Our laboratory customers want one machine that carries samples from bench to bench and handles them there, among staff.
We need a mobile base that drives in any direction, with a collaborative arm on it.

1. Volume: 20 a year.
2. The arm handles 10 kg at a reach of 1,300 mm, with the tool pointing down, over benches 700 to 1,000 mm high.
3. Customers bring their own grippers. The tool face is ISO 9409-1-50-4-M6: four M6 on a 50 mm circle, a 31.5 mm recess and a 6 mm pin hole. Beside it they need an eight-pin M8 socket with 24 V and signals.
4. The base carries a further 50 kg on its top.
5. It drives forwards and sideways and turns on the spot, any number of times the same way. It reaches at least 0.8 m/s on level indoor floors and crosses floor joints 5 mm high.
6. It works 5 hours on a charge, away from the mains.
7. Driving forwards with the arm folded, it passes a clear opening of 700 mm. Without the arm it is no longer than 850 mm.
8. Total mass is at most 250 kg, for older lifts and raised floors.
9. It stands without outriggers while the arm holds 10 kg at full reach in any direction.
10. It works without a fence. It must stop for a person in its path, whichever way it drives, and have a stop button on each side.
11. One person can exchange the batteries, lifting no more than 15 kg at a time and pulling or pushing with no more than 200 N.
12. The arm resists dust and splashes to IP54.

The maker is a robot builder with its own assembly hall and electronics bench. Its regular suppliers cover castings, plastics, sheet metal, machining, gears, welding, printing, rubber, extrusions and surface treatment.

## Design

**What the wheels and the arm must bear**

The robot comes to 215 kg. With 50 kg on top and 10 kg in the gripper, 275 kg rolls: 275 × 9.81 / 4 = 675 N a wheel. On an uneven floor two wheels may carry nearly all of it, 1,350 N each. A ramp of 1.5 m/s² takes 275 × 1.5 = 413 N.

At the arm's shoulder the load alone makes 98 N × 1.3 m = 127 N m. With the links I estimate 250 N m there and 110 N m at the elbow.

**Driving any way without twisting a cable**

1. *Four steered and driven wheels, 180 mm across.* Mecanum wheels are the alternative. Sideways they climb on their rollers, about 30 mm thick at this size. A 5 mm joint meets such a roller at 48 degrees, but a 180 mm wheel at 19. One wheel then needs 675 × tan 19° = 232 N, and its drive gives 26 N m / 0.09 m = 289 N.

2. *Both motors stay on the fixed head.* Motors on the swivelling part would need slip rings for power, brake and encoder. Here a worm wheel turns a hollow steering shaft. A second one turns a shaft down its middle, which drives the axle through a 2:1 bevel pair. No cable crosses an endless axis. The price is worm gearing at about 70 %.

3. *The ratios.* All eight wheel motors are 400 W servos of 1.27 N m and 3,000 rpm.
   - Driving: 15 × 2 = 30:1 gives 1.27 × 30 × 0.7 = 26.7 N m a wheel, rated at 26; the ramp needs 413 / 4 × 0.09 = 9.3 N m. The limit of 570 degrees a second is 0.9 m/s.
   - Steering: 19:1 gives 17 N m. Twisting a 30 mm tyre on the spot under 1,350 N takes about 1,350 × 0.7 × 0.0075 = 7 N m.

4. *The tyre runs 45 mm beside the steering axis, half its radius.* With the 2:1 bevel pair, a standing drive motor then lets the wheel roll round the axis instead of scrubbing.

5. *No suspension.* It keeps the arm's footing stiff, but uneven floors load the wheels unequally. The 6005 axle bearing then sees 1,350 × 92 / 64 = 1,940 N, against a static rating of about 6,500 N.

**A base that feeds the arm and holds it up**

6. *A deck of 7.94 mm plate ties the four heads together.* A floor plate hangs from it on four pillars. The electrics lie between them, wired from above before the deck closes.

7. *Two battery sets, each of four 12 V, 28 Ah lead blocks.* Each holds 48 × 28 = 1,344 Wh at the 20-hour rate and about 85 % of that over five hours, which allows some 230 W on average. One feeds the drive; the other feeds the arm's bought 230 V controller through an inverter. A shared set would let a busy arm strand the base. Lithium would be lighter, but the mass limit leaves room for lead, and the low central set adds 36 × 9.81 × 0.195 = 69 N m against tipping forward.

8. *The drive's set slides out to the left.* Its box hangs on glides, and two ramps let it down to the floor. Pushing it back up takes at most about 42 × 9.81 × (0.2 friction + 0.19 slope) = 160 N.

9. *The arm stands 160.5 mm ahead of the middle, its seat 767 mm up.* In the middle it would lose that much reach over a bench in front. If the front wheels swing inward, the tipping line lies only 195 mm ahead of the middle. Against some 240 N m from arm and load, the rest rights with 190 × 9.81 × 0.155 = 289 N m, a factor of 1.2. With those wheels swung forward it is about 2.2.

**Six joints from one pattern**

10. *Lengths.* 612 mm of upper arm, 572.3 of forearm and 115.7 to the last wrist axis make 1,300 mm. Any tool angle needs six axes.

11. *Strain-wave units of 101:1 with crossed-roller bearings, in three sizes.* Planetary gears with 3 arc minutes of play would leave 1.1 mm at full reach. The units are hollow, so the wires run through the axis.

| Axis | Needs, N m | Rated / peak |
|---|---|---|
| Base | acceleration only; about 30 kg m² | 178 / 330 |
| Shoulder | 250 | 178 / 330 |
| Elbow | 110 | 87 / 150 |
| Wrist 1 | about 25, load 100 mm off the tool face | 31 / 56 |
| Wrist 2 | 98 × 0.192 = 19 | 31 / 56 |
| Wrist 3 | offset of the load only | 31 / 56 |

12. *A pin brake in each joint.* Without power a sprung pin drops between the teeth of a star that can slip on the motor shaft. It is thin enough to fit beside the motor.

13. *Links of 6061 tube with 3 mm walls, 107.95 and 88.9 mm across.* At the shoulder's peak the upper arm sees 330,000 / 25,250 = 13 MPa, against some 110 MPa for 6061 softened by welding, so stiffness sets the size. The welds' fatigue under the larger joints has still to be worked out. The end pieces are milled after welding, so that the joint axes come out parallel.

14. *Loose cores through each joint.* They are clamped at the drive board and at the output hub, with a service loop between, and they twist over that length. The arm's supply cable loops outside, from the cabinet top to the back of the arm's base.

**Making 20 a year**

- Wheel-module housings: milled 6061, anodised. Bores and bearing seats need machining anyway.
- Joint housings and elbow: sand-cast A356, then machined. The blended tees would waste most of a block, and 140 castings a year suit sand patterns.
- Lids: sintered PA12, seven a robot; too few for moulds in three sizes.
- Deck, floor, cabinet plates and panels: laser-cut aluminium. Battery box: bent and welded steel.
- Rails, beams and pillars: sawn 25.4 mm bar. Cabinet posts: an extruded section.
- Shafts: turned steel with ground seats.
- Bought: servos, amplifiers, worm and bevel sets, strain-wave units, frameless motors, bearings, seals, encoders, batteries, inverter, arm controller, computer, scanner and switches.

**Order of assembly and service**

1. Build each swivelling gearbox, then the head round its steering shaft.
2. Fit pillars, runners, ramps and electrics to the floor plate; add the modules, then the deck.
3. Fit wheels, panels and the battery box.
4. Build the cabinet base with posts and battery hoop; slide the controller in from the right; close the top; load the batteries from the front. The side panels come last, with the stop buttons in them.
5. Build each joint on the bench. Join the arm from base to tool with radial screws, and stretch a rubber band over each ring of them.

For service, the drive's batteries come out after two screws and the plug, the controller slides out to the right once both side panels of the cabinet are off, and each drive board lies under its lid.

**Check against the brief**

1. 20 a year: met by processes without hard moulds.
2. 10 kg at 1,300 mm: **missed for continuous holding.** Shoulder and elbow exceed their rated torque but stay under their peak, so such poses must be brief. Both need larger gears and motors, rated for well over 110 N m at the elbow and for some 300 at the shoulder: the larger elbow, about 5 kg heavier, adds 5 × 9.81 × 0.64 = 31 N m there, and the longer arm a few more. Full reach over benches: about 1,300 mm at 700 mm, but **missed** at 1,000 mm, where a 150 mm gripper leaves 1,248 mm. A 200 mm pedestal under the arm and 30 mm more upper arm give at least √(1,214² − 252²) + 116 = 1,304 mm at both heights, with any gripper from 50 to 250 mm long. What then limits and holds the shoulder, so that the longer arm can't strike the cabinet's front, has to be worked out first.
3. Tool face: four M6 on 50 mm and the 31.5 mm recess are met. The pin hole is **missed** by a hair: drawn at 6.02 mm, it must be reamed to 6 H7, at most 6.012. Socket: met, M8 with eight pins, 24 V and signals.
4. 50 kg on top: strength met, room **missed**. 490 N in the middle of the top plate's open 278 mm, borne by half its width, gives 490 × 278 / 4 / 2,630 = 13 MPa, where 6061-T6 yields at some 240. But the arm's cable loop lies there, and its shoulder turns only some 50 mm above the plate, where it can crush a hand. The pedestal makes that some 250 mm and must take the cable inside. Loads must end 120 mm below the shoulder, to spare an arm between them; room to be tested with customers' loads.
5. Any direction and endless steering: met. Speed: met, 0.9 m/s. Joints of 5 mm: force suffices; to be tested at speed.
6. 5 hours: to be tested against some 230 W for each set.
7. Opening: met, about 590 mm over the wheels at their widest swing. Length: met, 760 mm from scanner to inserted key. Both to be measured again with scanners at the corners.
8. Mass: met, 215 kg. That leaves 35 kg for larger joints, pedestal and second scanner, still to be added up.
9. Standing: factor 1.2 at rest in the worst wheel position; to be tested with the arm braking. The shoulder's motor can brake with 330 N m against 289, so an interlock keeps all four wheels swung out toward the corners, and braked, whenever the arm is unfolded. The relay board lets the arm leave its folded pose only then; that it also holds when a steering angle is misread is to be tested. The rest then rights with at least 190 × 9.81 × 0.222 = 414 N m, and the larger shoulder's drive and brake must be limited well below that: the pin brake as drawn slips only at about 2 × 1,100 × 0.15 × 0.016 × 101 = 533 N m. With larger joints, and sideways, the factor has to be worked out.
10. Stop buttons: met, one on each side of the cabinet, 700 mm above the floor. On the base they would sit at 300 mm, under the cabinet's edge. They lie ahead of the controller, which leaves only 20 mm behind the panel. Stopping for people: **missed in reverse and sideways.** The one scanner, at the front, leaves the rear and part of each side unwatched. Two at opposite corners must replace it and watch all round; they have to clear the swinging wheels and yet stay within 700 by 850 mm, which is tight for scanners 102 mm across and must be laid out first. Forwards, braking alone takes 0.9² / (2 × 1.5) = 0.27 m; how far ahead the field must reach, with the delays of scanner and relays, isn't worked out yet. The arm's contact forces: to be tested.
11. Battery exchange: about 160 N for the drive's box, and single blocks of 9 kg in the cabinet; to be tested.
12. IP54: gaskets and slide rings are provided; to be tested.

Other trade-offs: the shoulder would brush the outside cable loop over about 25 degrees of base travel, so safety limits must bar that range until the pedestal takes the cable inside. They must also stop the shoulder before the folded arm strikes the cabinet's front. The elbow stops short of a full turn, where the wrist would meet the shoulder. Its range of −303 to 33 degrees is still too wide: at 33 the second wrist joint lies 572 × sin 11.8° = 117 mm from the upper arm's axis, and the two housings need 45 + 75 = 120. Safety limits must stop it at −300 and 28. A button frees the wheel brakes, but only while the arm is folded, or the wheels could swing inward under it; with the arm stuck unfolded the robot can't be pushed. That stays open until there is a way to fold the arm without power. Whether the worms let it be pushed at all is to be tested.

**Not yet safe beside laboratory staff**

Besides the pin hole's size, four changes aren't in the model below yet: the larger joints with their braking limit, the longer upper arm, the pedestal, and the scanners at the corners. They, the arm's safety limits, its folding without power, the reach of the scanners' fields, the sums still open on tipping and on the welds' fatigue, and the tests of interlock, tipping and contact forces hold up its release.

design.py (build123d, millimetres) builds the pieces and their assembly, and ends with product, the parts list, where each made piece names the folder of its shop programs. Its other words: bodies: what moves as one, the first standing still; joins: how the copies of a body hold; joints: a tree, each at 0 in the pose drawn; couples: gears, screws, belts and cables; rolls: how it runs on the floor; cables: drawn only; order: each copy with the way it comes from, and how far; show: about six seconds of the product at work; along: threaded on before the wire is fixed; carries: the load of its use; yearly: how many are made in a year; spec: the ratings, loads, sizes and flows of such a product; drives: what moves each axis; tools: tool points with their payload. Part 1 of 5:

FILE: design.py
"""Omnidirectional mobile manipulator: four steered wheel modules, a cabinet and a six-axis collaborative arm."""
import math
from collections import defaultdict
from dataclasses import dataclass
from functools import cache

from build123d import *
from build123d.topology.shape_core import SkipClean
from build123d.topology.three_d import BRepFilletAPI_MakeFillet

UP, DOWN, LEFT, RIGHT, FRONT, REAR = (0, 0, 1), (0, 0, -1), (-1, 0, 0), (1, 0, 0), (0, -1, 0), (0, 1, 0)
BOTH = (-1, 1)
ON_FLOOR = (Align.CENTER, Align.CENTER, Align.MIN)

# ---- Shop standards. Screws are class 10.9 (the lids' are stainless), set with thread-locker; gear rooms are greased for life, and their joint faces take liquid gasket.
LEAD_IN, POCKET_R = 0.5, 8.5
SEAT, SLIDE, MILLED_SLIDE = 0.01, 0.04, 0.1  # a bearing seat stands over its size, a pilot under it
TIGHT, GLUE_GAP = 0.02, 0.12  # a housing's seat lies under its bearing's size, a glued bore over its shaft's
PITCH = {3: 0.5, 4: 0.7, 5: 0.8, 6: 1, 8: 1.25}
CLEARANCE = {3: 3.4, 4: 4.5, 5: 5.5, 6: 6.6, 8: 9}
COUNTERBORE = {3: 6.5, 4: 8, 5: 9.5, 6: 11}
CAP_HEAD = {3: 5.5, 4: 7, 5: 8.5, 6: 10, 8: 13}
SUNK_HEAD = 2.24  # ISO 10642, times the thread
KEYS = {14: (5, 5, 3), 15: (5, 5, 3), 20: (6, 6, 3.5), 40: (12, 8, 5)}  # DIN 6885 by shaft: width, height, depth in the shaft
KEY_LENGTHS = {14: 18, 15: 22, 20: 22, 40: 28}
RUBBER_GRIP = 0.3  # by which seals and grommets stand over their holes
SEAM = 0.8  # between the covers of a bought unit
BEARINGS = {"6002": (15, 32, 9), "6004": (20, 42, 12), "6005": (25, 47, 12), "6008": (40, 68, 15), "6202": (15, 35, 11),
            "6700": (10, 15, 4), "6702": (15, 21, 4), "6803": (17, 26, 5), "6805": (25, 37, 7), "6905": (25, 42, 9), "6908": (40, 62, 12)}
CIRCLIPS = {15: (14.3, 1, 1.5), 20: (19, 1.2, 1.6), 28: (26.6, 1.5, 2.2)}  # DIN 471 by shaft: groove, thickness, land beyond it
SHIMS, SHIM_T, RING_PLAY = {15: 21, 20: 28, 28: 40}, 0.5, 0.05  # DIN 988 by bore: outside; a circlip's play on either side
THIN, PANEL, PLATE, THICK, BAR = 1.52, 3.04, 4.76, 7.94, 25.4  # stock sheet, plate and square bar
PANEL_HOLE = 22.5  # IEC 60947 stop buttons and key switch

# ---- Wheel module: x outward from the steering axis, heights above the floor
MODULE_X, MODULE_Y = 190, 240
WHEEL_D, WHEEL_IN, WHEEL_OUT, RIM_D, RIM_BORE, WHEEL_HUB_D, WHEEL_DISH, DISH_R = 180, 30, 60, 140, 124, 58, 9, 3.05
AXLE_Z = WHEEL_D / 2
BOX_R, BOX_ROOM_R, BOX_IN, BOX_FLOOR, BOX_SPLIT, BOX_OUT, BOX_EDGE = 55, 43, -55, -41, 15, 29, 8
BOX_TOP, COLLAR_Z, NECK_Z, NECK_PLATE_Z = 158, 173, 190, 202
COLLAR_D, NECK_D, NECK_PLATE, CAP_D, CAP_END = 57, 45, (48, -75), 65, -70
HEAD_Z, SPLIT_Z, STEP_Z, HEAD_TOP = 212, 276, 298, 340
HEAD_HALF, HEAD_IN, HEAD_R, TIER_HALF, TIER_IN, BLOCK_END = 60, -100, 45, 55, -85, -13
LOWER_RIBS, UPPER_RIBS = [228 + 8 * k for k in range(5)], [304.5 + 7 * k for k in range(5)]
RIB_WIDTH, RIB_DEPTH, RIB_CUTTER, LOWER_RIB_END, UPPER_RIB_END = 4, 2, 32, 8, 0
COVER_D, COVER_T = 62, 5
AMP_BOX_DEPTH, AMP_BOX_HALF, AMP_BOX_HIGH, AMP_BOX_WALL = 45, 55, 80, 4
AMP_ROOM_HALF, AMP_WAY, AMP_WAY_DEPTH = 43, (232, 278), 32
MOTOR_FRAME, MOTOR_LENGTH, MOTOR_PILOT, MOTOR_PCD, MOTOR_SHAFT = 60, 150, 50, 70, 14
GEAR_MODULE, WORM_D, WORM_STARTS, WORM_HALF, WORM_SHANK, TUNNEL_D = 2.5, 29.8, 2, 20, 23, 38
WHEEL_FACE, BACKLASH, TIP_ROOM, PRESSURE_ANGLE = 20, 0.2, 0.5, 20
BEVEL_MODULE, PINION_TEETH, CROWN_TEETH, BEVEL_FACE, BEVEL_BACKLASH = 2, 20, 40, 12, 0.12
BEVEL_RATIO = CROWN_TEETH / PINION_TEETH
LEAD_ANGLE = math.degrees(math.asin(WORM_STARTS * GEAR_MODULE / WORM_D))
WORM_LEAD = WORM_STARTS * math.pi * GEAR_MODULE / math.cos(math.radians(LEAD_ANGLE))
STEER_OFFSET, STEER_Z, STEER_TEETH = 63, 243, 38
DRIVE_OFFSET, DRIVE_Z, DRIVE_TEETH = 53, 309, 30
WORM_NEAR, WORM_FAR, WORM_END = 45, -46, 57  # bearing shoulders and ends along the worm
LOWER_BEARING_Z, UPPER_BEARING_Z, NUT_Z, STEER_SHAFT_TOP = 214, 269, 281, 292
STEER_ROOM_D, STEER_ROOM_Z, DRIVE_ROOM_D, BEARING_PLATE_D, BEARING_PLATE_Z = 104, 231, 84, 108, 266
PINION_Z, PINION_BEARING_Z, DRIVE_HUB_Z, TOP_BEARING_Z = 119, 168, 297, 322
PINION_BEARING_TOP, TOP_BEARING_TOP = PINION_BEARING_Z + BEARINGS["6002"][2], TOP_BEARING_Z + BEARINGS["6002"][2]
DRIVE_SHAFT_TOP, END_FLOAT = TOP_BEARING_TOP + 2 * RING_PLAY + sum(CIRCLIPS[15][1:]), 1  # the top bearing slides in its seat
CARRIER_Z, CARRIER_D, CARRIER_EAR = 132.5, 50, (33, 12, 8)  # ears: reach, width, thickness
SHAFT_RELIEF, PINION_BORE, AXLE_RELIEF, AXLE_BORE, STEER_BORE, NECK_BORE = (26, 3.5), 27, (39, 0.7), 28, 62, 58  # what clears shafts and inner rings
AXLE_SEAL, NECK_SEAL, PINION_ROOM = (25, 32, 4), (NECK_D, 62, 7), (26, 14.5, 7)
AXLE_START, GEAR_SHOULDER, AXLE_BEARING_X, AXLE_END = -53, -16, 11, 57
HOMING_Z, HOMING_HUB_D, HOMING_FLAT = 258.5, 60, (-26, 254)
STEER_HUB_D = 51  # the steering wheel's collars, which close round its keyway
STEERED = {(-1, -1): 7, (1, -1): 0, (-1, 1): 0, (1, 1): 0}

# ---- Platform
DECK_TOP = HEAD_TOP + THICK
DECK_X, DECK_Y, SIDE_X, SKIRT_Z = 245, 303, 232, 202
FLOOR_Z = HEAD_Z - PLATE
END_Y = MODULE_Y + HEAD_HALF
END_HALF, PILLAR_Y, SIDE_HALF, SIDE_HALF_UPPER = 115, 129, 186, 192.5
PILLAR_X = SIDE_X - PANEL - BAR / 2
KEY_Z, DISPLAY_Y, CHARGE_Y, CHARGE_Z, CHARGE_FLANGE = 308, 280, 100, 275, 3
RELEASE_Z = 255  # the button that frees the wheels' brakes, under the key
PORT_HALF, PORT_Z = 80, 296  # ATX connector shield, 159 x 44
ANTENNA_X, ANTENNA_Z, ANTENNA_TILT = (-66, -48), 313, (0, 8)
SCANNER_HALF, SCANNER_DEPTH, SCANNER_TOP = 51, 105, 298
SCANNER_Y = -END_Y - 2 * PANEL
TRAY_X0, TRAY_X1, TRAY_HALF, TRAY_Z, TRAY_FLANGE, TRAY_T = -200, 215, 129, 23, 16, 1.9
RUNNER_X, RUNNER_LENGTH, RUNNER_Y, RUNNER_REBATE = -50, 290, TRAY_HALF + 2.5, (14.5, 11)  # the battery box slides out to the left
RUNNER_HIGH, GLIDE_D, GLIDE_T, GLIDE_PIN = 15.875, 10, 3, 5
RUNNER_Z, LEDGE_Z = FLOOR_Z - RUNNER_HIGH, FLOOR_Z - RUNNER_REBATE[1]
TRAY_LUGS, TRAY_LUG, TRAY_TOP, GLIDE_Y = (-180, 80), 30, LEDGE_Z + GLIDE_T, 138.5  # on both sides of the box's centre of mass
RAMP_X0, RAMP_X1, RAMP_DROP = RUNNER_X + RUNNER_LENGTH / 2, TRAY_X1 - PANEL, TRAY_Z - GLIDE_T + 2  # the mouth lies under the lugs of a box on the floor
RUNNER_WALL_Y, TRAY_EAR_Z, TRAY_LOCK_Z, TRAY_RIM, TRAY_LEAD_IN = RUNNER_Y + (RUNNER_REBATE[0] + BAR) / 2, 178, 186, 195, 3
HANDLE, HANDLE_Z, HANDLE_BAR = (110, 16, 35), 122, 10  # long, wide, opening
BATTERY = (166, 125, 175)
PLUG_Z, SOCKET_Y, FUSE_Y, FUSE_Z, FLOOR_GLAND = 155, -27, -74, 149, (-212, 157)
RISER_Y, RISER = -88, (70, 24, 10)  # the cable way into the cabinet
SCANNER_CABLES, SCANNER_CABLE_Z, GROMMET_D = (0, 22), 278, 12
RELAY_BOARD, RELAY_BOARD_Y, BOARD_T, BOARD_STAND = (120, 150), 107, 1.6, 8
RELAY_PLUGS = {"precharge": (-44, -67), "supply": (-30, -67), "coil 1": (-16, -67), "scanner": (0, -67), "coil 2": (16, -67), "computer": (30, -67),
               "arm": (8, -52), "key": (0, 67), "release": (-16, 67), "stop 1": (-52, -25), "stop 2": (52, -25),
               "front right": (-52, -50), "front left": (52, -50), "rear right": (-52, 0), "rear left": (52, 0)}
CONVERTER_Y, CONTACTOR_X, CONTACTOR_Y = -143, 24, -72
TERMINAL_X, SPLITTER_X = -206, 195  # right behind the side panels, where a hand reaches the fuses

# ---- Cabinet
SEAT_Z, ARM_Y = 767, -160.5
CAB_X, CAB_FRONT, CAB_REAR, POST_R, POST_LEG, POST_WALL = 257.5, -276, 216, 20, 38, 7
CAB_Y, CAB_HALF = (CAB_FRONT + CAB_REAR) / 2, (CAB_REAR - CAB_FRONT) / 2
CAB_FLOOR, CAB_CEILING = DECK_TOP + PLATE, SEAT_Z - THICK
LEDGE_X, LEDGE_FRONT, LEDGE_REAR, LEDGE_R = 260.5, -303, 226, 38
POST_SCREW, PANEL_SCREW, PANEL_ROWS = 13, 29.5, (366, 558, 750)
RAIL_Z = CAB_CEILING - BAR / 2
TOP_GLAND = (-73, 5)
STOP_Y, STOP_Z = -165, 700  # the stop buttons, at hand height and ahead of the controller
CONTROLLER, CONTROLLER_Y, CONTROLLER_FEET = (475, 268, 320), 43, 35  # it slides out between the right posts
STACK_Y, STACK_PLAY, STACK_POST, CUTOUT_Z, FUSE_BOX_Z = -185, 1.5, 9.525, 420, 560
CRADLE_Z, CRADLE_HIGH, CRADLE_WIDE, CRADLE_DEEP = 436, 297, 235, 28
CLEAT_X, CLEAT_WIDE, CLEAT_T = 192, 30, 1.9  # beside the cradle
CLEAT_LOW, CLEAT_HOOK, CLEAT_TOP, CLEAT_SHELF, CLEAT_HORN = 578, (36, 15), 661, 23, (48, 50)  # hook: reach, lip; horn: length, degrees
LEAD_TURNS, LEAD_LOOP = 5, 90  # the pendant's lead, 4 m long, in a hank
VENT, VENT_ROWS, VENT_X = (80, 5), (410, 680), [s * (135 + 11 * k) for k in range(8) for s in BOTH]

SHOULDER_RISE, UPPER_ARM, FOREARM, WRIST_OFFSET, TOOL_LENGTH = 127.3, 612, 572.3, 163.9, 92.2
BASE_TURN, UPPER_ARM_RISE, FOREARM_DROP, WRIST_DROP = -4.5, 55.3, 10.5, 4.4
BASE_PCD, LUG_R, LUG_HIGH, BASE_BORE, BASE_DOWEL_R, BASE_CABLE_Z, BASE_SPOT = 170, 11.5, 13, 120, 67.5, 18, (26, 1.5)
BASE_DOWEL_HOLE, BASE_DOWEL_DEPTH, BASE_SLOT = 8.02, 12, 9  # one dowel enters a hole, the other a slot that points to it
BASE_INDEX = (4.2, 3, 33)  # the blind hole that marks the front: diameter, depth, height
UPPER_TUBE, FORE_TUBE, TUBE_WALL = 107.95, 88.9, 3  # the nearest stock tubes
FLARE_R, FLARE_RUN = 6, 5  # the blend at the forearm's root
TUBE_SPIGOT, HUB_DEPTH, SKIRT_LAP, RUNNING_GAP, SCREW_SINK = 15, 3, 1.5, 0.3, 0.2
SLIDE_RING_T, BAND_BITE, TUBE_PRESS = 0.5, 0.4, 0.03
ENCODER_WIDE, ENCODER_LIP = 5, 1
LID_WALL, LID_TILT, LID_DRAFT, GASKET_T, GASKET_GAP, BAND_STRETCH = 2.5, 4, 2.5, 3, 2, 0.022
WAVE_RATIO, STAR_TEETH, SPRING_BITE, BRAKE_STROKE = 101, 6, 0.2, 3
HAT_T, HUB_PILOT, HUB_LIP = 3, 2.5, 1  # the flexspline's flange, the hub's recess for the gear, and its stop for the wire tube
BUSH_D, BUSH_HIGH, ANCHOR_EYE, ANCHOR_T = 12, 5, 7, 1.2  # the clamps of a loom
TOOL_OUTLET = (-22, -16)  # on a wrist's board
PIN_CLEAR, NOTCH_HALF, NOTCH_R = 0.8, 10, 5.5
SOLENOID_ANGLE, READ_HEAD_ANGLE, CHANNEL_HALF, MOTOR_LEAD_Y = 120, 240, 8, 6
TOOL_BOSS_D, TOOL_PCD, TOOL_RECESS, TOOL_SOCKET_Z = 63, 50, 31.5, -76  # ISO 9409-1-50-4-M6


@dataclass(frozen=True)
class Size:
    """One size of arm joint. z runs along its axis from the crossing with the neck, toward the lid; the neck points to +x."""
    name: str
    d: float  # outside of the housing
    out: float  # from the crossing to the next link's shoulder
    neck: float  # from the crossing to the neck's shoulder
    gap: float  # what ring and band fill
    ring: float
    wall: float
    seat: float  # height of the lid's seat on the axis
    slope: float  # of that seat
    top: float
    edge: float  # radius of the lid's edge
    lid_screws: tuple  # thread, circle, count, first angle
    skirt: tuple  # outside, inside
    radial: tuple  # thread, length, count
    gear: tuple  # SHG-type hat unit: catalogue size, outside, width there, output's pilot, whole width, width of the teeth, grams
    output_z: float  # its output face
    gear_screws: tuple  # thread, length, circle, count
    hub_screws: tuple  # thread, length, circle, count
    hub: tuple  # rim's inner radius, web's thickness
    loop: tuple  # the loom's service loop under the hub: from the axis to its sides, and to its anchor
    motor: tuple  # stator outside, bore, rotor seat, watts, stator grams, rotor grams
    shrink: float  # by which the stator stands over its bore, so that a housing 60 K warmer still grips it
    bearing: str
    shaft: tuple  # bore, brake seat
    spring: tuple  # under the brake star: turns, strip, fitted height, free height, newtons
    lead: float  # across the motor's three wires
    tube: tuple  # wire tube: outside, foot, bore
    tube_bearing: str  # between its top and the rotor shaft
    ledge: float  # where the end shield lies
    shield: float  # its thickness
    stands: tuple  # standoffs under and over the board
    plugs: tuple  # on the board: toward wire tube, neck and motor
    plug: float  # their height when mated
    torque: tuple  # rated, peak, degrees a second

    r = property(lambda s: s.d / 2)
    room_r = property(lambda s: s.r - s.wall)
    end = property(lambda s: s.gap - s.out)
    skirt_length = property(lambda s: s.gap + SKIRT_LAP)
    screw_line = property(lambda s: (s.ring + s.gap - SLIDE_RING_T) / 2)
    gear_top = property(lambda s: s.output_z + s.gear[4])
    gear_z = property(lambda s: s.gear_top - s.gear[2])
    hub_web = property(lambda s: s.output_z - s.hub[1])
    shaft_d = property(lambda s: BEARINGS[s.bearing][0])
    bearing_seat = property(lambda s: BEARINGS[s.bearing][1] - TIGHT / 2)  # lighter, for a thin ring
    bearing_z = property(lambda s: s.gear_top + 2)
    web_top = property(lambda s: s.bearing_z + BEARINGS[s.bearing][2])
    stack_z = property(lambda s: s.web_top + 4)
    stack_top = property(lambda s: s.ledge - 10.5)
    circlip = property(lambda s: CIRCLIPS[s.shaft[1]])
    ring_z = property(lambda s: s.ledge - s.circlip[2] - s.circlip[1] - RING_PLAY)
    star_z = property(lambda s: s.ring_z - SHIM_T - THIN)
    spring_z = property(lambda s: s.star_z - s.spring[2])
    pin_r = property(lambda s: s.motor[0] / 2 - 4.5)
    shield_top = property(lambda s: s.ledge + s.shield)
    shaft_top = property(lambda s: s.shield_top + ENCODER_WIDE + 1)
    wave_seat = property(lambda s: (s.shaft_d - 1, s.output_z + 1.5, s.output_z + s.gear[5] + 4))
    journal = property(lambda s: BEARINGS[s.tube_bearing][0] - SEAT)
    tube_bearing_z = property(lambda s: s.shaft_top - BEARINGS[s.tube_bearing][2])
    tube_top = property(lambda s: s.shaft_top + ENCODER_LIP + 1 + ENCODER_WIDE)
    encoder_r = property(lambda s: s.shaft_d / 2 + 8)
    board_z = property(lambda s: s.shield_top + s.stands[0])
    board_r = property(lambda s: s.room_r - 1.5)
    lead_x = property(lambda s: s.board_r - 4.5)
    boss_z = property(lambda s: s.board_z + BOARD_T + s.stands[1])


LARGE = Size("Large", d=151, out=89.3, neck=86, gap=11.4, ring=1.9, wall=5, seat=53, slope=18.3, top=83, edge=12,
             lid_screws=(4, 126, 6, 30), skirt=(145, 135), radial=(4, 12, 10), gear=(32, 142, 27, 110, 42, 14, 2940), output_z=-75.9,
             gear_screws=(5, 40, 132, 12), hub_screws=(5, 16, 100, 16), hub=(55, 9), loop=(34, 34), motor=(105, 64, 36, 900, 900, 330),
             shrink=0.09, bearing="6805", shaft=(19, 28), spring=(6, 0.5, 3.6, 4.4, 1100), lead=3.6, tube=(17.462, 16, 12), tube_bearing="6702",
             ledge=21, shield=9, stands=(20, 20), plugs=((-42, 0), (32, -26), (38, 24)), plug=17.6, torque=(178, 330, 120))
MEDIUM = Size("Medium", d=116, out=68, neck=62, gap=8.5, ring=1.21, wall=4.5, seat=41, slope=20, top=67, edge=11,
              lid_screws=(3, 94, 4, 45), skirt=(111.4, 104), radial=(3, 10, 8), gear=(25, 110, 22, 85, 34, 10, 1310), output_z=-60.5,
              gear_screws=(4, 30, 102, 12), hub_screws=(4, 16, 77, 16), hub=(42.5, 9), loop=(25, 25), motor=(76, 46, 36, 450, 370, 75),
              shrink=0.07, bearing="6805", shaft=(19, 28), spring=(3, 0.5, 2.1, 2.9, 550), lead=3, tube=(17.462, 16, 12), tube_bearing="6702",
              ledge=14, shield=9, stands=(17, 16), plugs=((0, -26), (22, -20), (25, 22)), plug=17.6, torque=(87, 150, 180))
SMALL = Size("Small", d=90, out=61.2, neck=54.5, gap=8.5, ring=1.21, wall=4, seat=30, slope=22, top=56, edge=9,
             lid_screws=(3, 70, 3, 60), skirt=(85.4, 78), radial=(3, 8, 6), gear=(17, 80, 19, 60, 26.5, 6.5, 570), output_z=-51.2,
             gear_screws=(3, 25, 74, 12), hub_screws=(3, 12, 54, 16), hub=(31.5, 6), loop=(24, 18), motor=(60, 36, 26, 200, 190, 38),
             shrink=0.06, bearing="6803", shaft=(13, 20), spring=(3, 0.3, 1.5, 2.1, 170), lead=2.4, tube=(11.112, 10, 7.5), tube_bearing="6700",
             ledge=8, shield=7, stands=(18, 12), plugs=((-10, -24), (18, -13), (22, 17)), plug=9.8, torque=(31, 56, 180))
SIZES = (LARGE, MEDIUM, SMALL)


@dataclass(frozen=True)
class Loom:
    """48 V and the bus through a joint: fine-stranded ETFE cores without a sheath, one for each contact of the plug"""
    name: str
    d: float  # of the loose bundle
    core: float
    level: float  # of its loop, under the hub


MAIN_LOOM = Loom("Main", 5, 1.5, 7)  # 3 + 3 + 2 cores of 0.75 mm2
WRIST_LOOM = Loom("Wrist", 3.6, 1.1, 6)  # 3 + 3 + 2 of 0.34 mm2
TOOL_LOOM = Loom("Tool", 2.2, 0.9, 3)  # 1 + 1 + 2 of 0.14 mm2
LOOMS = (MAIN_LOOM, MAIN_LOOM, WRIST_LOOM, WRIST_LOOM, WRIST_LOOM, TOOL_LOOM)
BASE_HIGH = SHOULDER_RISE - LARGE.out
SHOULDER_OFFSET, WRIST_STEP = LARGE.neck + LARGE.out, SMALL.neck + SMALL.out
ELBOW_FACE = SHOULDER_OFFSET - MEDIUM.out - (WRIST_OFFSET - WRIST_STEP)
ELBOW_STAND = 45
ELBOW_LEDGE = MEDIUM.boss_z - ELBOW_STAND
TUBE_ENDS = {"Upper arm root": (LARGE, UPPER_TUBE, 5), "Upper arm end": (MEDIUM, UPPER_TUBE, 5),  # joint, tube, length that shows
             "Forearm root": (MEDIUM, FORE_TUBE, 12), "Forearm end": (SMALL, FORE_TUBE, 3)}
TUBES = {"Upper arm": UPPER_ARM, "Forearm": FOREARM}


# ---- Places
def at(x, y, z, way=UP, across=None):
    """A place whose z axis points along way: out of the metal for a hole, toward the head for a screw."""
    return Location(Plane((x, y, z), x_dir=across or (UP if abs(way[0]) > 0.9 else RIGHT), z_dir=way))


def bolt_circle(pcd, count, z, first=0, way=UP):
    return [Rot(0, 0, first + 360 * k / count) * at(pcd / 2, 0, z, way) for k in range(count)]


def spokes(r, z, count):
    return [Rot(0, 0, 360 * (k + 0.5) / count) * at(r, 0, z, RIGHT) for k in range(count)]


def sunk(places, depth):
    return [p * Pos(0, 0, -depth) for p in places]


def within(frame, places):
    return [frame * p for p in places]


def worm_axis(offset, z, hand):
    """z points to the motor, x to the worm wheel."""
    return at(-offset, 0, z, (0, -hand, 0))


def module_frame(sx, sy):
    return Pos(sx * MODULE_X, sy * MODULE_Y) * Rot(0, 0, 90 - 90 * sx)


def corner_frame(sx, sy):
    """At a corner of the cabinet, x and y pointing inward along its sides."""
    return Pos(sx * CAB_X, CAB_Y + sy * CAB_HALF) * Rot(0, 0, {(-1, -1): 0, (1, -1): 90, (1, 1): 180, (-1, 1): 270}[sx, sy])


CORNERS = [(sx, sy) for sy in BOTH for sx in BOTH]
AXLE = at(0, 0, AXLE_Z, RIGHT)
NECK = at(0, 0, 0, RIGHT)
BOX_TOP_SCREWS = [at(x, s * 49, COLLAR_Z) for x in (-42, -19, 4) for s in BOTH]
BOX_DOWELS, BOX_DOWEL = [at(-30.5, s * 49, BOX_TOP) for s in BOTH], (4, 16)
CARRIER_SCREWS = [at(0, s * CARRIER_EAR[0], BOX_TOP, DOWN) for s in BOTH]
BOX_COVER_SCREWS = [at(BOX_OUT, s * 49, z, RIGHT) for s in BOTH for z in (AXLE_Z, 135)] + [at(BOX_OUT, 0, AXLE_Z - 49, RIGHT)]
COLLAR_SCREWS = bolt_circle(45, 4, BOX_TOP, 45, DOWN)
CAP_SCREWS = bolt_circle(53, 4, CAP_END, 45, DOWN)
NECK_PLATE_SCREWS = bolt_circle(82, 4, NECK_PLATE_Z, 45, DOWN)
HEAD_SCREWS = [at(x, s * y, HEAD_Z, DOWN) for x, y in ((42, 42), (-92, 30)) for s in BOTH]
HEAD_DECK_SCREWS = [at(x, s * y, HEAD_TOP) for x, y in ((32, 32), (-18, 45)) for s in BOTH]
HEAD_FLOOR_SCREW = [at(-90, 0, HEAD_Z, DOWN)]
MOTOR_SCREWS = bolt_circle(MOTOR_PCD, 4, HEAD_HALF, 45)
COVER_SCREWS = bolt_circle(52, 4, -HEAD_HALF, 0, DOWN)
SPARE_THREADS = bolt_circle(MOTOR_PCD, 4, -HEAD_HALF, 45, DOWN)[::3]  # beside each cover
AMP_ROWS = (234, 270)
AMP_SCREWS = [at(HEAD_IN, s * 20, z, LEFT) for z in AMP_ROWS for s in BOTH]
AMP_BOX_SCREWS = [at(HEAD_IN, s * 49, z, LEFT) for z in (225, 285) for s in BOTH]
END_PANEL_SCREWS = ((-91, 218), (-91, 268), (-79, 285), (-79, 333))
PILLARS = [(sx * PILLAR_X, sy * PILLAR_Y) for sx, sy in CORNERS]
SIDE_ROWS = (228, 325)
COMPUTER_SCREWS = [at(sx * 70, -210 + sy * 70, HEAD_TOP) for sx, sy in CORNERS]
DISPLAY_SCREWS = [at(s * 44, DISPLAY_Y, HEAD_TOP) for s in BOTH]
SCANNER_SCREWS = [(s * 36, z) for s in BOTH for z in (222, 255)]
RUNNER_SCREWS = [at(x, RUNNER_WALL_Y, HEAD_Z) for x in (-130, -45, 45, 130)]
RUNNER_SIDES = [Pos(RUNNER_X, 0) * Rot(0, 0, turn) for turn in (0, 180)]
RAMP_SCREWS = [at(x, s * RUNNER_WALL_Y, HEAD_Z) for s in BOTH for x in (125, 185)]
TRAY_LOCKS = [at(TRAY_X1, s * RUNNER_WALL_Y, TRAY_LOCK_Z, RIGHT) for s in BOTH]
LUG_GLIDES = [at(x, s * GLIDE_Y, TRAY_TOP, DOWN) for x in TRAY_LUGS for s in BOTH]
FLOOR_GLIDES = [at(x, s * (TRAY_HALF - 20), TRAY_Z, DOWN) for x in (TRAY_X0 + 15, TRAY_X1 - 15) for s in BOTH]
HANDLE_SCREWS = [at(TRAY_X1, s * (HANDLE[0] - HANDLE_BAR) / 2, HANDLE_Z, LEFT) for s in BOTH]
SOCKET_SCREWS = [at(TRAY_X0, SOCKET_Y + s * 19, PLUG_Z, RIGHT) for s in BOTH]
RELAY_HOLES = [(sx * (RELAY_BOARD[0] / 2 - 5), sy * (RELAY_BOARD[1] / 2 - 5)) for sx, sy in CORNERS]
UNIT_EARS = {"Converter": (45, 0), "Terminal block": (0, 42), "Contactor": (0, 36), "Charge splitter": (0, 38), "Inverter": (146, 0)}
FLOOR_UNITS = {"Converter": [at(0, CONVERTER_Y, HEAD_Z)], "Terminal block": [at(TERMINAL_X, 0, HEAD_Z)], "Charge splitter": [at(SPLITTER_X, 0, HEAD_Z)],
               "Contactor": [at(s * CONTACTOR_X, CONTACTOR_Y, HEAD_Z) for s in BOTH]}
CHARGE_SCREWS = bolt_circle(78, 4, 0, 45)
CABINET_SCREWS = [at(s * x, y, CAB_FLOOR) for x, y in ((150, -290), (150, 200), (222, -148)) for s in BOTH]
CONTROLLER_SCREWS = [at(s * (CONTROLLER[0] / 2 + 9), CONTROLLER_Y + t * 93, CAB_FLOOR) for s, t in CORNERS]
STACK_SCREWS = [at(s * (BATTERY[2] + 19), STACK_Y + t * 30, CAB_FLOOR) for s, t in CORNERS]
STACK_POSTS = [(s * 95, STACK_Y + (BATTERY[0] + STACK_POST) / 2) for s in BOTH]
EARTH = at(230, -130, CAB_FLOOR, UP, LEFT)
STACK_TOP, STACK_SIDE = CAB_FLOOR + 2 * BATTERY[1] + 2 + PANEL, BATTERY[2] + STACK_PLAY + PANEL
STACK_UNITS = {"Inverter": [at(0, STACK_Y, STACK_TOP)], "Contactor": [at(-STACK_SIDE, STACK_Y, CUTOUT_Z, LEFT)]}
FUSE_BOX, FUSE_BOX_SCREWS = at(-STACK_SIDE, STACK_Y, FUSE_BOX_Z, LEFT, REAR), [at(s * 20, 0, 0, DOWN) for s in BOTH]
POST_ENDS = [corner_frame(*c) * Pos(POST_SCREW, POST_SCREW) for c in CORNERS]
BEAM_Y = [ARM_Y + s * BASE_PCD / 2 * math.sqrt(0.5) for s in BOTH]
SIDE_RAIL_SCREWS, END_RAIL_SCREWS = (-175, 25, 175), (-200, -73, 73, 200)
RAIL_X, RAIL_Y = CAB_X - BAR / 2, CAB_HALF - BAR / 2
BASE_SCREWS = bolt_circle(BASE_PCD, 4, 0, 45)
BASE_DOWELS = bolt_circle(2 * BASE_DOWEL_R, 2, 0)
CRADLE_SCREWS = [(s * 70, z) for s in BOTH for z in (CRADLE_Z + 80, CRADLE_Z + CRADLE_HIGH - 25)]
CLEAT_SCREWS = [(-CLEAT_X, z) for z in (CLEAT_LOW + 18, CLEAT_LOW + 50)]


def gear_screws(size):
    return bolt_circle(*size.gear_screws[2:], size.gear_z, 180 / size.gear_screws[3], DOWN)


def hub_screws(size):
    return bolt_circle(*size.hub_screws[2:], size.hub_web, 0, DOWN)


def anchor_screw(size):
    return at(0, size.loop[1] - ANCHOR_EYE, size.hub_web, DOWN, LEFT)


def pillars(size, z):
    return bolt_circle(*size.lid_screws[1:3], z, size.lid_screws[3])


def skirt_screws(size):
    """In the frame of a skirt, whose z runs outward from its shoulder."""
    return spokes(size.skirt[0] / 2 - SCREW_SINK, size.screw_line, size.radial[2])


def solenoid_place(size):
    return Rot(0, 0, SOLENOID_ANGLE) * Pos(size.pin_r, 0, size.shield_top)


def read_head_place(size):
    return Rot(0, 0, READ_HEAD_ANGLE) * Pos(size.encoder_r + 0.5, 0, size.shield_top)


READ_HEAD_SCREWS = [at(8, s * 9, 0) for s in BOTH]


def drive_plugs(size):
    """On a joint's board: the bus on both sides, the motor and a wrist's outlet for the tool on top, brake and encoder underneath."""
    def beside(place, x, y):
        return tuple(round(v, 1) for v in (place * Pos(x, y)).position)[:2]
    tube, neck, motor = size.plugs
    return {"tube": tube, "neck": neck, "motor": motor, "tool": TOOL_OUTLET,
            "brake": beside(solenoid_place(size), -3, 16), "encoder": beside(read_head_place(size), 6, -21)}


def slanted(z, angle):
    """A plane through the joint's axis at z that rises toward the neck."""
    return Plane((0, 0, z), x_dir=(math.cos(math.radians(angle)), 0, math.sin(math.radians(angle))),
                 z_dir=(-math.sin(math.radians(angle)), 0, math.cos(math.radians(angle))))


def tube_start(end):
    """From the joint's axis to where the tube begins."""
    size, _, shows = TUBE_ENDS[end]
    return size.neck + size.skirt_length + shows


def tube_length(link):
    return TUBES[link] - tube_start(f"{link} root") - tube_start(f"{link} end")


# ---- Features
def half_section(points, lead_in=LEAD_IN):
    """A face in XZ through (r, z) points. Square outer corners get a lead-in; a third number gives a corner its own."""
    corners = [Vector(p[0], 0, p[1]) for p in points]
    turn = math.copysign(1, sum(a.cross(b).Y for a, b in zip(corners, corners[1:] + corners[:1])))
    outline = []
    for k, corner in enumerate(corners):
        back, on = corners[k - 1] - corner, corners[(k + 1) % len(corners)] - corner
        size = min(points[k][2] if len(points[k]) > 2 else lead_in, back.length / 3, on.length / 3)
        square = abs(back.dot(on)) < 1e-6 and on.cross(back).Y * turn > 0
        outline += [corner + back.normalized() * size, corner + on.normalized() * size] if square and size and corner.X else [corner]
    return Face(Wire.make_polygon(outline))


def stepped(*steps):
    """(r, z) points from (diameter, from, to) steps."""
    return [point for d, z0, z1 in steps for point in ((d / 2, z0), (d / 2, z1))]


def cut(places, wall):
    """Takes out, at each place, what a tool with this wall of (r, z) points leaves."""
    points = [(0, wall[0][1]), *wall] + [(0, wall[-1][1])] * bool(wall[-1][0])
    tool = Solid.revolve(half_section(points, 0), 360, Axis.Z)
    add([place * tool for place in places], mode=Mode.SUBTRACT)


def drilled(places, d, depth):
    cut(places, stepped((d, 0, -depth)))


def tapped(places, m, depth, pitch=None):
    """A blind thread, and the tapping drill's hole two pitches deeper."""
    pitch = pitch or PITCH[m]
    core, floor = round(m - pitch, 1), depth + 2 * pitch
    cut(places, stepped((m, 0, -depth), (core, -depth, -floor)) + [(0, -floor - 0.3 * core)])


def cleared(places, m, depth, counterbore=0):
    cut(places, stepped(*[(COUNTERBORE[m], 0, -counterbore)] * bool(counterbore) if counterbore else [], (CLEARANCE[m], -counterbore, -depth)))


def countersunk(places, m, depth, proud=0):
    """For an ISO 10642 head, flush with the place; proud is how far a curved face stands over it."""
    head, r = SUNK_HEAD * m / 2, CLEARANCE[m] / 2
    cut(places, [(head + proud, proud), (r, r - head), (r, -depth)])


def bored(place, *steps):
    """A bore of (diameter, depth) steps, with a lead-in at the mouth of each."""
    wall, top = [], 0
    for d, depth in steps:
        wall += [(d / 2 + LEAD_IN, -top), (d / 2, -top - LEAD_IN), (d / 2, -depth)]
        top = depth
    cut([place], wall)


def keyseat(shaft_d, z):
    """P9: the key is a light press fit."""
    width, height, depth = KEYS[shaft_d]
    extrude(slot(Plane.YZ.offset(shaft_d / 2 - depth), (0, z), KEY_LENGTHS[shaft_d], width - TIGHT), height, dir=RIGHT, mode=Mode.SUBTRACT)


def keyway_top(shaft_d):
    _, height, depth = KEYS[shaft_d]
    return shaft_d / 2 - depth + height + 0.3


def keyway(shaft_d, z0, z1):
    block((0, keyway_top(shaft_d)), half(KEYS[shaft_d][0] / 2 + 0.01), (z0, z1), Mode.SUBTRACT)


def slot(plane, centre, length, width):
    with BuildSketch(plane) as sketch, Locations(centre):
        SlotOverall(length, width, rotation=90)
    return sketch.sketch


def half(size):
    return -size, size


def block(x, y, z, mode=Mode.ADD):
    """A box between pairs of coordinates."""
    with Locations((sum(x) / 2, sum(y) / 2, sum(z) / 2)):
        Box(abs(x[1] - x[0]), abs(y[1] - y[0]), abs(z[1] - z[0]), mode=mode)


def patch(x, y, radius=0, mode=Mode.ADD):
    """A rectangle between pairs of coordinates, in a sketch."""
    with Locations((sum(x) / 2, sum(y) / 2)):
        if radius:
            RectangleRounded(abs(x[1] - x[0]), abs(y[1] - y[0]), radius, mode=mode)
        else:
            Rectangle(abs(x[1] - x[0]), abs(y[1] - y[0]), mode=mode)


def rod(place, d, z0, z1, mode=Mode.ADD):
    add(place * Pos(0, 0, min(z0, z1)) * Solid.make_cylinder(d / 2, abs(z1 - z0)), mode=mode)


def hexagon(af, z0, z1, place=Location(), mode=Mode.ADD):
    with BuildSketch(Plane(place * Pos(0, 0, z0))) as sketch:
        RegularPolygon(af / 2, 6, major_radius=False)
    extrude(sketch.sketch, z1 - z0, mode=mode)


def screw_heads(places, d, high):
    """Of a bought unit's own screws."""
    for place in places:
        rod(place, d, 0, high)
        hexagon(d / 2, high / 3, high, place, Mode.SUBTRACT)


def bent_strip(plane, line, t):
    """The section of a sheet along a middle line, bent at a radius of its thickness."""
    points = [Vector(*p) for p in line]
    sides = [Vector(-(b - a).Y, (b - a).X).normalized() * t / 2 for a, b in zip(points, points[1:])]
    shifts = [sides[0], *((a + b) / (1 + a.dot(b) / a.dot(a)) for a, b in zip(sides, sides[1:])), sides[-1]]
    face = Face(Wire.make_polygon([p + s for p, s in zip(points, shifts)] + [p - s for p, s in zip(points, shifts)][::-1]))
    for point, shift, before, after in zip(points[1:], shifts[1:], sides, sides[1:]):
        inward = shift * math.copysign(1, before.cross(after).Z)
        for corner, radius in ((point + inward, t), (point - inward, 2 * t)):
            face = face.fillet_2d(radius, [face.vertices().sort_by_distance(corner)[0]])
    return plane * face


# ---- Wheel module: the swivelling gearbox
def box_outline(x, r, top=BOX_TOP):
    """The gearbox's U round the axle."""
    with BuildSketch(Plane.YZ.offset(x)) as sketch:
        patch(half(r), (AXLE_Z, top))
        with Locations((0, AXLE_Z)):
            Circle(r)
    return sketch.sketch


@cache
def make_gearbox_body():
    with BuildPart() as part:
        extrude(box_outline(BOX_IN, BOX_R), BOX_SPLIT - BOX_IN, dir=RIGHT)
        fillet([e for e in part.edges().group_by(Axis.X)[0] if e.center().Z < BOX_TOP - 1], BOX_EDGE)
        extrude(box_outline(BOX_FLOOR, BOX_ROOM_R), BOX_SPLIT - BOX_FLOOR, dir=RIGHT, mode=Mode.SUBTRACT)
        bored(at(BOX_IN, 0, AXLE_Z, LEFT), (BEARINGS["6004"][1] - TIGHT, BOX_FLOOR - BOX_IN))
        tapped(sunk(BOX_TOP_SCREWS, COLLAR_Z - BOX_TOP), 5, 12)
        tapped(sunk(BOX_COVER_SCREWS, BOX_OUT - BOX_SPLIT), 4, 12)
        tapped(within(AXLE, sunk(CAP_SCREWS, BOX_IN - CAP_END)), 4, 8)
        drilled(BOX_DOWELS, BOX_DOWEL[0] - TIGHT, BOX_DOWEL[1] / 2)
    return part.part


@cache
def make_gearbox_cover():
    with BuildPart() as part:
        extrude(box_outline(BOX_SPLIT, BOX_R), BOX_OUT - BOX_SPLIT, dir=RIGHT)
        extrude(box_outline(AXLE_BEARING_X, BOX_ROOM_R - SLIDE), BOX_SPLIT - AXLE_BEARING_X, dir=RIGHT)  # spigot
        with BuildSketch(Plane.YZ.offset(AXLE_BEARING_X)):  # room for the bevel pinion and its carrier
            patch(half(PINION_ROOM[0]), (PINION_Z - 2, BOX_TOP + 20), PINION_ROOM[2])
        extrude(amount=PINION_ROOM[1], mode=Mode.SUBTRACT)
        bored(at(AXLE_BEARING_X, 0, AXLE_Z, LEFT), (BEARINGS["6005"][1] - TIGHT, BEARINGS["6005"][2]))
        drilled([at(AXLE_BEARING_X + BEARINGS["6005"][2], 0, AXLE_Z, LEFT)], *AXLE_RELIEF)
        drilled([at(BOX_OUT, 0, AXLE_Z, RIGHT)], AXLE_BORE, BOX_OUT - AXLE_BEARING_X)
        bored(at(BOX_OUT, 0, AXLE_Z, RIGHT), AXLE_SEAL[1:])
        cleared(BOX_COVER_SCREWS, 4, BOX_OUT - BOX_SPLIT, 4.5)
    return part.part


@cache
def make_gearbox_top():
    with BuildPart() as part:
        block((BOX_IN, BOX_OUT), half(BOX_R), (BOX_TOP, COLLAR_Z))
        fillet(part.edges().filter_by(Axis.Z).group_by(Axis.X)[0], BOX_EDGE)
        for face in (at(0, 0, COLLAR_Z), at(0, 0, BOX_TOP, DOWN)):  # one bore for the bearing and the carrier's spigot
            bored(face, (BEARINGS["6002"][1], (COLLAR_Z - BOX_TOP) / 2))
        cleared(BOX_TOP_SCREWS, 5, COLLAR_Z - BOX_TOP, 5.5)
        cleared(COLLAR_SCREWS, 5, COLLAR_Z - BOX_TOP, 5.5)
        drilled(sunk(BOX_DOWELS, BOX_TOP - COLLAR_Z), BOX_DOWEL[0] + TIGHT, COLLAR_Z - BOX_TOP)
        tapped(CARRIER_SCREWS, 4, 9.5)
    return part.part


def carrier_outline(z):
    reach, width, _ = CARRIER_EAR
    with BuildSketch(Plane.XY.offset(z)) as sketch:
        Circle(CARRIER_D / 2)
        SlotCenterToCenter(2 * reach, width, rotation=90)
        fillet([v for v in sketch.vertices() if abs(abs(v.X) - width / 2) < 0.01 and abs(v.Y) < CARRIER_D / 2], 5)
    return sketch.sketch


CARRIER_SEAT = BEARINGS["6905"][1] + SEAT, BEARINGS["6905"][2] + END_FLOAT


@cache
def make_pinion_carrier():
    """Hangs under the gearbox's top, and holds a bearing right behind the pinion's teeth"""
    with BuildPart() as part:
        revolve(half_section([(0, CARRIER_Z), *stepped((CARRIER_D, CARRIER_Z, BOX_TOP)), (0, BOX_TOP)], 0), Axis.Z)
        extrude(carrier_outline(BOX_TOP), CARRIER_EAR[2], dir=DOWN)
        revolve(half_section([(0, BOX_TOP), (BEARINGS["6002"][1] / 2 - SLIDE / 2, BOX_TOP, 0), (BEARINGS["6002"][1] / 2 - SLIDE / 2, PINION_BEARING_Z), (0, PINION_BEARING_Z)]), Axis.Z)
        bored(at(0, 0, CARRIER_Z, DOWN), CARRIER_SEAT, (PINION_BORE, PINION_BEARING_Z - CARRIER_Z))
        cleared(sunk(CARRIER_SCREWS, -CARRIER_EAR[2]), 4, CARRIER_EAR[2])
    return part.part


@cache
def make_axle_cap():
    with BuildPart() as part:
        revolve(half_section([(0, CAP_END), (CAP_D / 2, CAP_END, 1), (CAP_D / 2, BOX_IN), *stepped((BEARINGS["6004"][1] - TIGHT - SLIDE, BOX_IN, AXLE_START)),
                              *stepped((35, AXLE_START, CAP_END + 5)), (0, CAP_END + 5)]), Axis.Z)
        cleared(CAP_SCREWS, 4, BOX_IN - CAP_END, 5)
    return part.part


AXLE_KEYS = (-28.5, 43.5)


@cache
def make_axle():
    with BuildPart() as part:
        revolve(half_section([(0, AXLE_START), *stepped((20 + SEAT, AXLE_START, GEAR_SHOULDER), (30, GEAR_SHOULDER, AXLE_BEARING_X),
                                                        (25 + SEAT, AXLE_BEARING_X, WHEEL_IN), (20 - SLIDE, WHEEL_IN, AXLE_END)), (0, AXLE_END)]), Axis.Z)
        for z in AXLE_KEYS:
            keyseat(20, z)
        tapped([at(0, 0, AXLE_END)], 6, 16)
    return part.part


@cache
def make_wheel_centre():
    with BuildPart() as part:
        revolve(half_section(stepped((20, WHEEL_OUT, WHEEL_IN), (RIM_D, WHEEL_IN, WHEEL_OUT))), Axis.Z)
        for face, way in ((WHEEL_IN, -1), (WHEEL_OUT, 1)):
            with BuildSketch(Plane.XZ):
                patch((WHEEL_HUB_D / 2, RIM_BORE / 2), (face - way * WHEEL_DISH, face + way * WHEEL_DISH), DISH_R)
            revolve(axis=Axis.Z, mode=Mode.SUBTRACT)
        keyway(20, WHEEL_IN, WHEEL_OUT)
    return part.part


def tread():
    with BuildSketch(Plane.XZ) as section:
        with BuildLine():
            shoulder, bore = WHEEL_D / 2 - 3, (RIM_D + GLUE_GAP) / 2
            Polyline((shoulder, WHEEL_IN), (bore, WHEEL_IN), (bore, WHEEL_OUT), (shoulder, WHEEL_OUT))
            ThreePointArc((shoulder, WHEEL_OUT), (WHEEL_D / 2, (WHEEL_IN + WHEEL_OUT) / 2), (shoulder, WHEEL_IN))
        make_face()
        fillet(section.vertices().group_by(Axis.X)[-1], 4)
    return section.sketch


@cache
def make_tyre():
    """Polyurethane of 95 Shore A, turned from cast tube and bonded on its centre, not poured onto it"""
    with BuildPart() as part:
        revolve(tread(), Axis.Z)
    return part.part


END_WASHERS, END_WASHER_T = {"Wheel washer": (6, 30), "Pinion washer": (5, 20)}, 4.5  # screw, outside


@cache
def make_end_washer(name):
    m, d = END_WASHERS[name]
    with BuildPart() as part:
        revolve(half_section([(0, 0), (d / 2, 0), (d / 2, END_WASHER_T, 1), (0, END_WASHER_T)]), Axis.Z)
        countersunk([at(0, 0, END_WASHER_T)], m, END_WASHER_T)
    return part.part


STEER_KEY_Z, STEER_SEAT = 247, (40 - SEAT, LOWER_BEARING_Z, NUT_Z - 2)  # the rings slide on, and the nut clamps them


@cache
def make_steering_shaft():
    with BuildPart() as part:
        revolve(half_section(stepped((COLLAR_D, COLLAR_Z, NECK_Z), (NECK_D, NECK_Z, LOWER_BEARING_Z), STEER_SEAT, (40, STEER_SEAT[2], STEER_SHAFT_TOP),  # M40 x 1.5
                                     (25, STEER_SHAFT_TOP, PINION_BEARING_TOP), (BEARINGS["6002"][1], PINION_BEARING_TOP, COLLAR_Z))), Axis.Z)
        keyseat(40, STEER_KEY_Z)
        tapped(sunk(COLLAR_SCREWS, COLLAR_Z - BOX_TOP), 5, 12)
    return part.part


DRIVE_KEYS, DRIVE_BAR, DRIVE_GROOVE = (153, 309.5), 19.05, (TOP_BEARING_TOP, DRIVE_SHAFT_TOP - CIRCLIPS[15][2])


@cache
def make_drive_shaft():
    with BuildPart() as part:
        shoulder, top = PINION_BEARING_TOP, DRIVE_SHAFT_TOP
        revolve(half_section([(0, PINION_Z + 1), *stepped((15 + SEAT, PINION_Z + 1, shoulder), (DRIVE_BAR, shoulder, DRIVE_HUB_Z), (15 + SEAT, DRIVE_HUB_Z, top)), (0, top)]), Axis.Z)
        revolve(half_section(stepped((CIRCLIPS[15][0], *DRIVE_GROOVE), (DRIVE_BAR, *DRIVE_GROOVE[::-1])), 0), Axis.Z, mode=Mode.SUBTRACT)  # DIN 471
        for z in DRIVE_KEYS:
            keyseat(15, z)
        tapped([at(0, 0, PINION_Z + 1, DOWN)], 5, 12.5)
    return part.part


# ---- Wheel module: the fixed head
def head_outline(z, reach=HEAD_HALF, inner=HEAD_IN, inset=0):
    """Square toward the platform's middle, and round at both outer corners."""
    with BuildSketch(Plane.XY.offset(z)) as sketch:
        patch((inner, reach - inset), half(reach - inset))
        fillet(sketch.vertices().group_by(Axis.X)[-1], HEAD_R - HEAD_HALF + reach - inset)
    return sketch.sketch


def ribs(heights, reach, end):
    """Grooves round the outer side, which run out as a disc cutter leaves them."""
    with BuildSketch() as groove:
        patch((end, reach + 5), half(reach + 5))
        add(head_outline(0, reach, inset=RIB_DEPTH), mode=Mode.SUBTRACT)
        with Locations([(end, s * (reach - RIB_DEPTH + RIB_CUTTER / 2)) for s in BOTH]):
            Circle(RIB_CUTTER / 2)
    for z in heights:
        extrude(Pos(0, 0, z - RIB_WIDTH / 2) * groove.sketch, RIB_WIDTH, dir=UP, mode=Mode.SUBTRACT)


def worm_tunnel(axis):
    """Motor face, bearing seats and the room for the worm"""
    bored(axis * at(0, 0, HEAD_HALF), (MOTOR_PILOT + SLIDE, HEAD_HALF - WORM_END), (BEARINGS["6005"][1], HEAD_HALF - WORM_NEAR))
    drilled([axis * at(0, 0, HEAD_HALF)], TUNNEL_D, HEAD_HALF - WORM_FAR)
    bored(axis * at(0, 0, -HEAD_HALF, DOWN), (BEARINGS["6202"][1] - TIGHT, HEAD_HALF + WORM_FAR))
    tapped(within(axis, MOTOR_SCREWS + SPARE_THREADS), 4, 11.5)
    tapped(within(axis, COVER_SCREWS), 3, 8)


def end_panel_screws(hand):
    return [at(x, hand * HEAD_HALF, z, (0, hand, 0)) for x, z in END_PANEL_SCREWS]


def homing_place(hand):
    return at(0, -hand * HEAD_HALF, HOMING_Z, (0, -hand, 0))

@cache
def make_lower_housing(hand):
    if hand < 0:
        return mirror(make_lower_housing(1), Plane.XZ)
    with BuildPart() as part:
        extrude(head_outline(HEAD_Z), SPLIT_Z - HEAD_Z, dir=UP)
        ribs(LOWER_RIBS, HEAD_HALF, LOWER_RIB_END)
        bored(at(0, 0, SPLIT_Z), (BEARING_PLATE_D, SPLIT_Z - BEARING_PLATE_Z), (STEER_ROOM_D, SPLIT_Z - STEER_ROOM_Z))
        bored(at(0, 0, HEAD_Z, DOWN), (BEARINGS["6008"][1], LOWER_BEARING_Z + BEARINGS["6008"][2] - HEAD_Z))
        drilled([at(0, 0, HEAD_Z, DOWN)], STEER_BORE, STEER_ROOM_Z - HEAD_Z)
        worm_tunnel(worm_axis(STEER_OFFSET, STEER_Z, hand))
        drilled([homing_place(hand)], 8, 12)  # M8 x 1
        cleared(HEAD_SCREWS, 4, SPLIT_Z - HEAD_Z, 4.5)
        tapped(sunk(NECK_PLATE_SCREWS, HEAD_Z - NECK_PLATE_Z), 5, 12)
        tapped(HEAD_FLOOR_SCREW, 5, 9)
        tapped(AMP_SCREWS, 3, 7)
        tapped(AMP_BOX_SCREWS[:2], 4, 7.5)
        tapped(end_panel_screws(hand)[:2], 3, 8)
    return part.part


def tier_outline(z):
    """The upper tier: the ribbed cap, and the block that holds the worm."""
    with BuildSketch(Plane.XY.offset(z)) as sketch:
        add(head_outline(0, TIER_HALF, TIER_IN))
        patch((TIER_IN, BLOCK_END), half(HEAD_HALF))
        with Locations([(BLOCK_END, s * (TIER_HALF + POCKET_R)) for s in BOTH]):
            Circle(POCKET_R, mode=Mode.SUBTRACT)
    return sketch.sketch


@cache
def make_upper_housing(hand):
    if hand < 0:
        return mirror(make_upper_housing(1), Plane.XZ)
    with BuildPart() as part:
        extrude(head_outline(SPLIT_Z), STEP_Z - SPLIT_Z, dir=UP)
        extrude(tier_outline(STEP_Z), HEAD_TOP - STEP_Z, dir=UP)
        ribs(UPPER_RIBS, TIER_HALF, UPPER_RIB_END)
        bored(at(0, 0, SPLIT_Z, DOWN), (BEARING_PLATE_D, NUT_Z - SPLIT_Z), (DRIVE_ROOM_D, TOP_BEARING_Z - SPLIT_Z), (BEARINGS["6002"][1] + SEAT, TOP_BEARING_TOP + END_FLOAT - SPLIT_Z))
        drilled([at(0, 0, TOP_BEARING_TOP + END_FLOAT, DOWN)], *SHAFT_RELIEF)
        worm_tunnel(worm_axis(DRIVE_OFFSET, DRIVE_Z, hand))
        tapped(sunk(HEAD_SCREWS, SPLIT_Z - HEAD_Z), 4, 12)
        tapped(HEAD_DECK_SCREWS, 6, 14)
        tapped(AMP_BOX_SCREWS[2:], 4, 7.5)
        tapped(end_panel_screws(hand)[2:], 3, 8)
    return part.part


@cache
def make_neck_plate():
    with BuildPart() as part:
        extrude(head_outline(NECK_PLATE_Z, *NECK_PLATE), HEAD_Z - NECK_PLATE_Z, dir=UP)
        revolve(half_section([(0, HEAD_Z), *stepped((BEARINGS["6008"][1] - SLIDE, HEAD_Z, LOWER_BEARING_Z)), (0, LOWER_BEARING_Z)], 0), Axis.Z)
        bored(at(0, 0, NECK_PLATE_Z, DOWN), NECK_SEAL[1:])
        drilled([at(0, 0, NECK_PLATE_Z, DOWN)], NECK_BORE, LOWER_BEARING_Z - NECK_PLATE_Z)
        countersunk(NECK_PLATE_SCREWS, 5, HEAD_Z - NECK_PLATE_Z)
    return part.part


@cache
def make_bearing_plate():
    """Carries the upper steering bearing, and centres one housing on the other"""
    with BuildPart() as part:
        revolve(half_section(stepped((BEARING_PLATE_D - 0.1, BEARING_PLATE_Z, NUT_Z), (BEARINGS["6908"][1] - TIGHT, NUT_Z, UPPER_BEARING_Z), (56, UPPER_BEARING_Z, BEARING_PLATE_Z))), Axis.Z)
    return part.part


@cache
def make_worm_cover():
    with BuildPart() as part:
        face = -HEAD_HALF - COVER_T
        revolve(half_section([(0, face), *stepped((COVER_D, face, -HEAD_HALF), (BEARINGS["6202"][1] - TIGHT - SLIDE, -HEAD_HALF, -WORM_END), (28, -WORM_END, 2 - HEAD_HALF)), (0, 2 - HEAD_HALF)]), Axis.Z)
        countersunk(sunk(COVER_SCREWS, -COVER_T), 3, COVER_T)
    return part.part


@cache
def make_amplifier_housing():
    with BuildPart() as part:
        back, top = HEAD_IN - AMP_BOX_DEPTH, HEAD_Z + AMP_BOX_HIGH
        block((back, HEAD_IN), half(AMP_BOX_HALF), (HEAD_Z, top))
        with BuildSketch(Plane.YZ.offset(HEAD_IN)):
            patch(half(AMP_ROOM_HALF), (HEAD_Z + AMP_BOX_WALL, top - AMP_BOX_WALL), POCKET_R)
        extrude(amount=AMP_BOX_WALL - AMP_BOX_DEPTH, mode=Mode.SUBTRACT)
        block((HEAD_IN - AMP_WAY_DEPTH, HEAD_IN), half(AMP_BOX_HALF), AMP_WAY, Mode.SUBTRACT)  # cable ways
        cleared(sunk(AMP_BOX_SCREWS, -AMP_BOX_DEPTH), 4, AMP_BOX_DEPTH, 26)
    return part.part


# ---- Platform
def on_modules(places):
    return [module_frame(*corner) * place for corner in CORNERS for place in places]


def deck_screws():
    return sunk(on_modules(HEAD_DECK_SCREWS) + [at(x, y, HEAD_TOP) for x, y in PILLARS], -THICK)


def riser(z, depth):
    with BuildSketch(Plane.XY.offset(z)) as way:
        patch(half(RISER[0] / 2), (RISER_Y - RISER[1] / 2, RISER_Y + RISER[1] / 2), RISER[2])
    extrude(way.sketch, -depth, mode=Mode.SUBTRACT)


@cache
def make_deck():
    with BuildPart() as part:
        with BuildSketch(Plane.XY.offset(HEAD_TOP)):
            patch(half(DECK_X), half(DECK_Y), HEAD_R)
            for s in BOTH:
                patch((s * SIDE_X, s * (SIDE_X + 60)), half(SIDE_HALF_UPPER + 5), 20, Mode.SUBTRACT)
            patch(half(35), (DISPLAY_Y - 13, DISPLAY_Y + 13), 2, Mode.SUBTRACT)
        extrude(amount=THICK)
        riser(DECK_TOP, THICK)
        countersunk(deck_screws(), 6, THICK)
        countersunk(sunk(COMPUTER_SCREWS + DISPLAY_SCREWS, -THICK), 4, THICK)
        drilled(sunk(CABINET_SCREWS, PLATE), 6, THICK)
    return part.part


def floor_screws():
    return sunk(on_modules(HEAD_FLOOR_SCREW), -PLATE), [at(x, y, FLOOR_Z, DOWN) for x, y in PILLARS]


def unit_screws(units):
    return [place * Pos(s * UNIT_EARS[unit][0], s * UNIT_EARS[unit][1]) for unit, places in units.items() for place in places for s in BOTH]


def runner_screws():
    return [side * place for side in RUNNER_SIDES for place in RUNNER_SCREWS] + RAMP_SCREWS


def relay_stands():
    return [at(x, RELAY_BOARD_Y + y, HEAD_Z) for x, y in RELAY_HOLES]


@cache
def make_floor_plate():
    """Carries the electrics, and the battery box under it"""
    with BuildPart() as part:
        with BuildSketch(Plane.XY.offset(FLOOR_Z)) as plan:
            patch(half(END_HALF - 2), half(END_Y - 0.5))
            patch(half(SIDE_X - PANEL - 0.5), half(MODULE_Y - HEAD_HALF - 2))
            fillet(plan.vertices(), 4)
        extrude(amount=PLATE)
        countersunk(floor_screws()[0], 5, PLATE)
        countersunk(floor_screws()[1], 6, PLATE)
        countersunk(runner_screws(), 5, PLATE)
        drilled(unit_screws(FLOOR_UNITS), 4, PLATE)
        drilled(relay_stands(), 3, PLATE)
        drilled([at(*FLOOR_GLAND, HEAD_Z)], 20, PLATE)  # M20 x 1.5 gland
    return part.part


@cache
def make_pillar():
    """Hangs the floor plate from the deck"""
    with BuildPart() as part:
        block(half(BAR / 2), half(BAR / 2), (HEAD_Z, HEAD_TOP))
        tapped([at(0, 0, HEAD_TOP), at(0, 0, HEAD_Z, DOWN)], 6, 14)
        tapped([at(BAR / 2, 0, z, RIGHT) for z in SIDE_ROWS], 4, 6.2)
        for place in CHARGE_SCREWS[::3]:  # room behind the charge socket's screws
            cut([at(BAR / 2, 0, CHARGE_Z + place.position.Y, RIGHT)], [*stepped((7, 0, -2)), (0, -2 - 0.3 * 7)])
    return part.part


def side_screws():
    """A panel lies in its own XY: x along it, y the height above the floor, z outward."""
    return [at(s * PILLAR_Y, z, PANEL) for s in BOTH for z in SIDE_ROWS]


CHARGE_PLACE = at(CHARGE_Y, CHARGE_Z, PANEL)
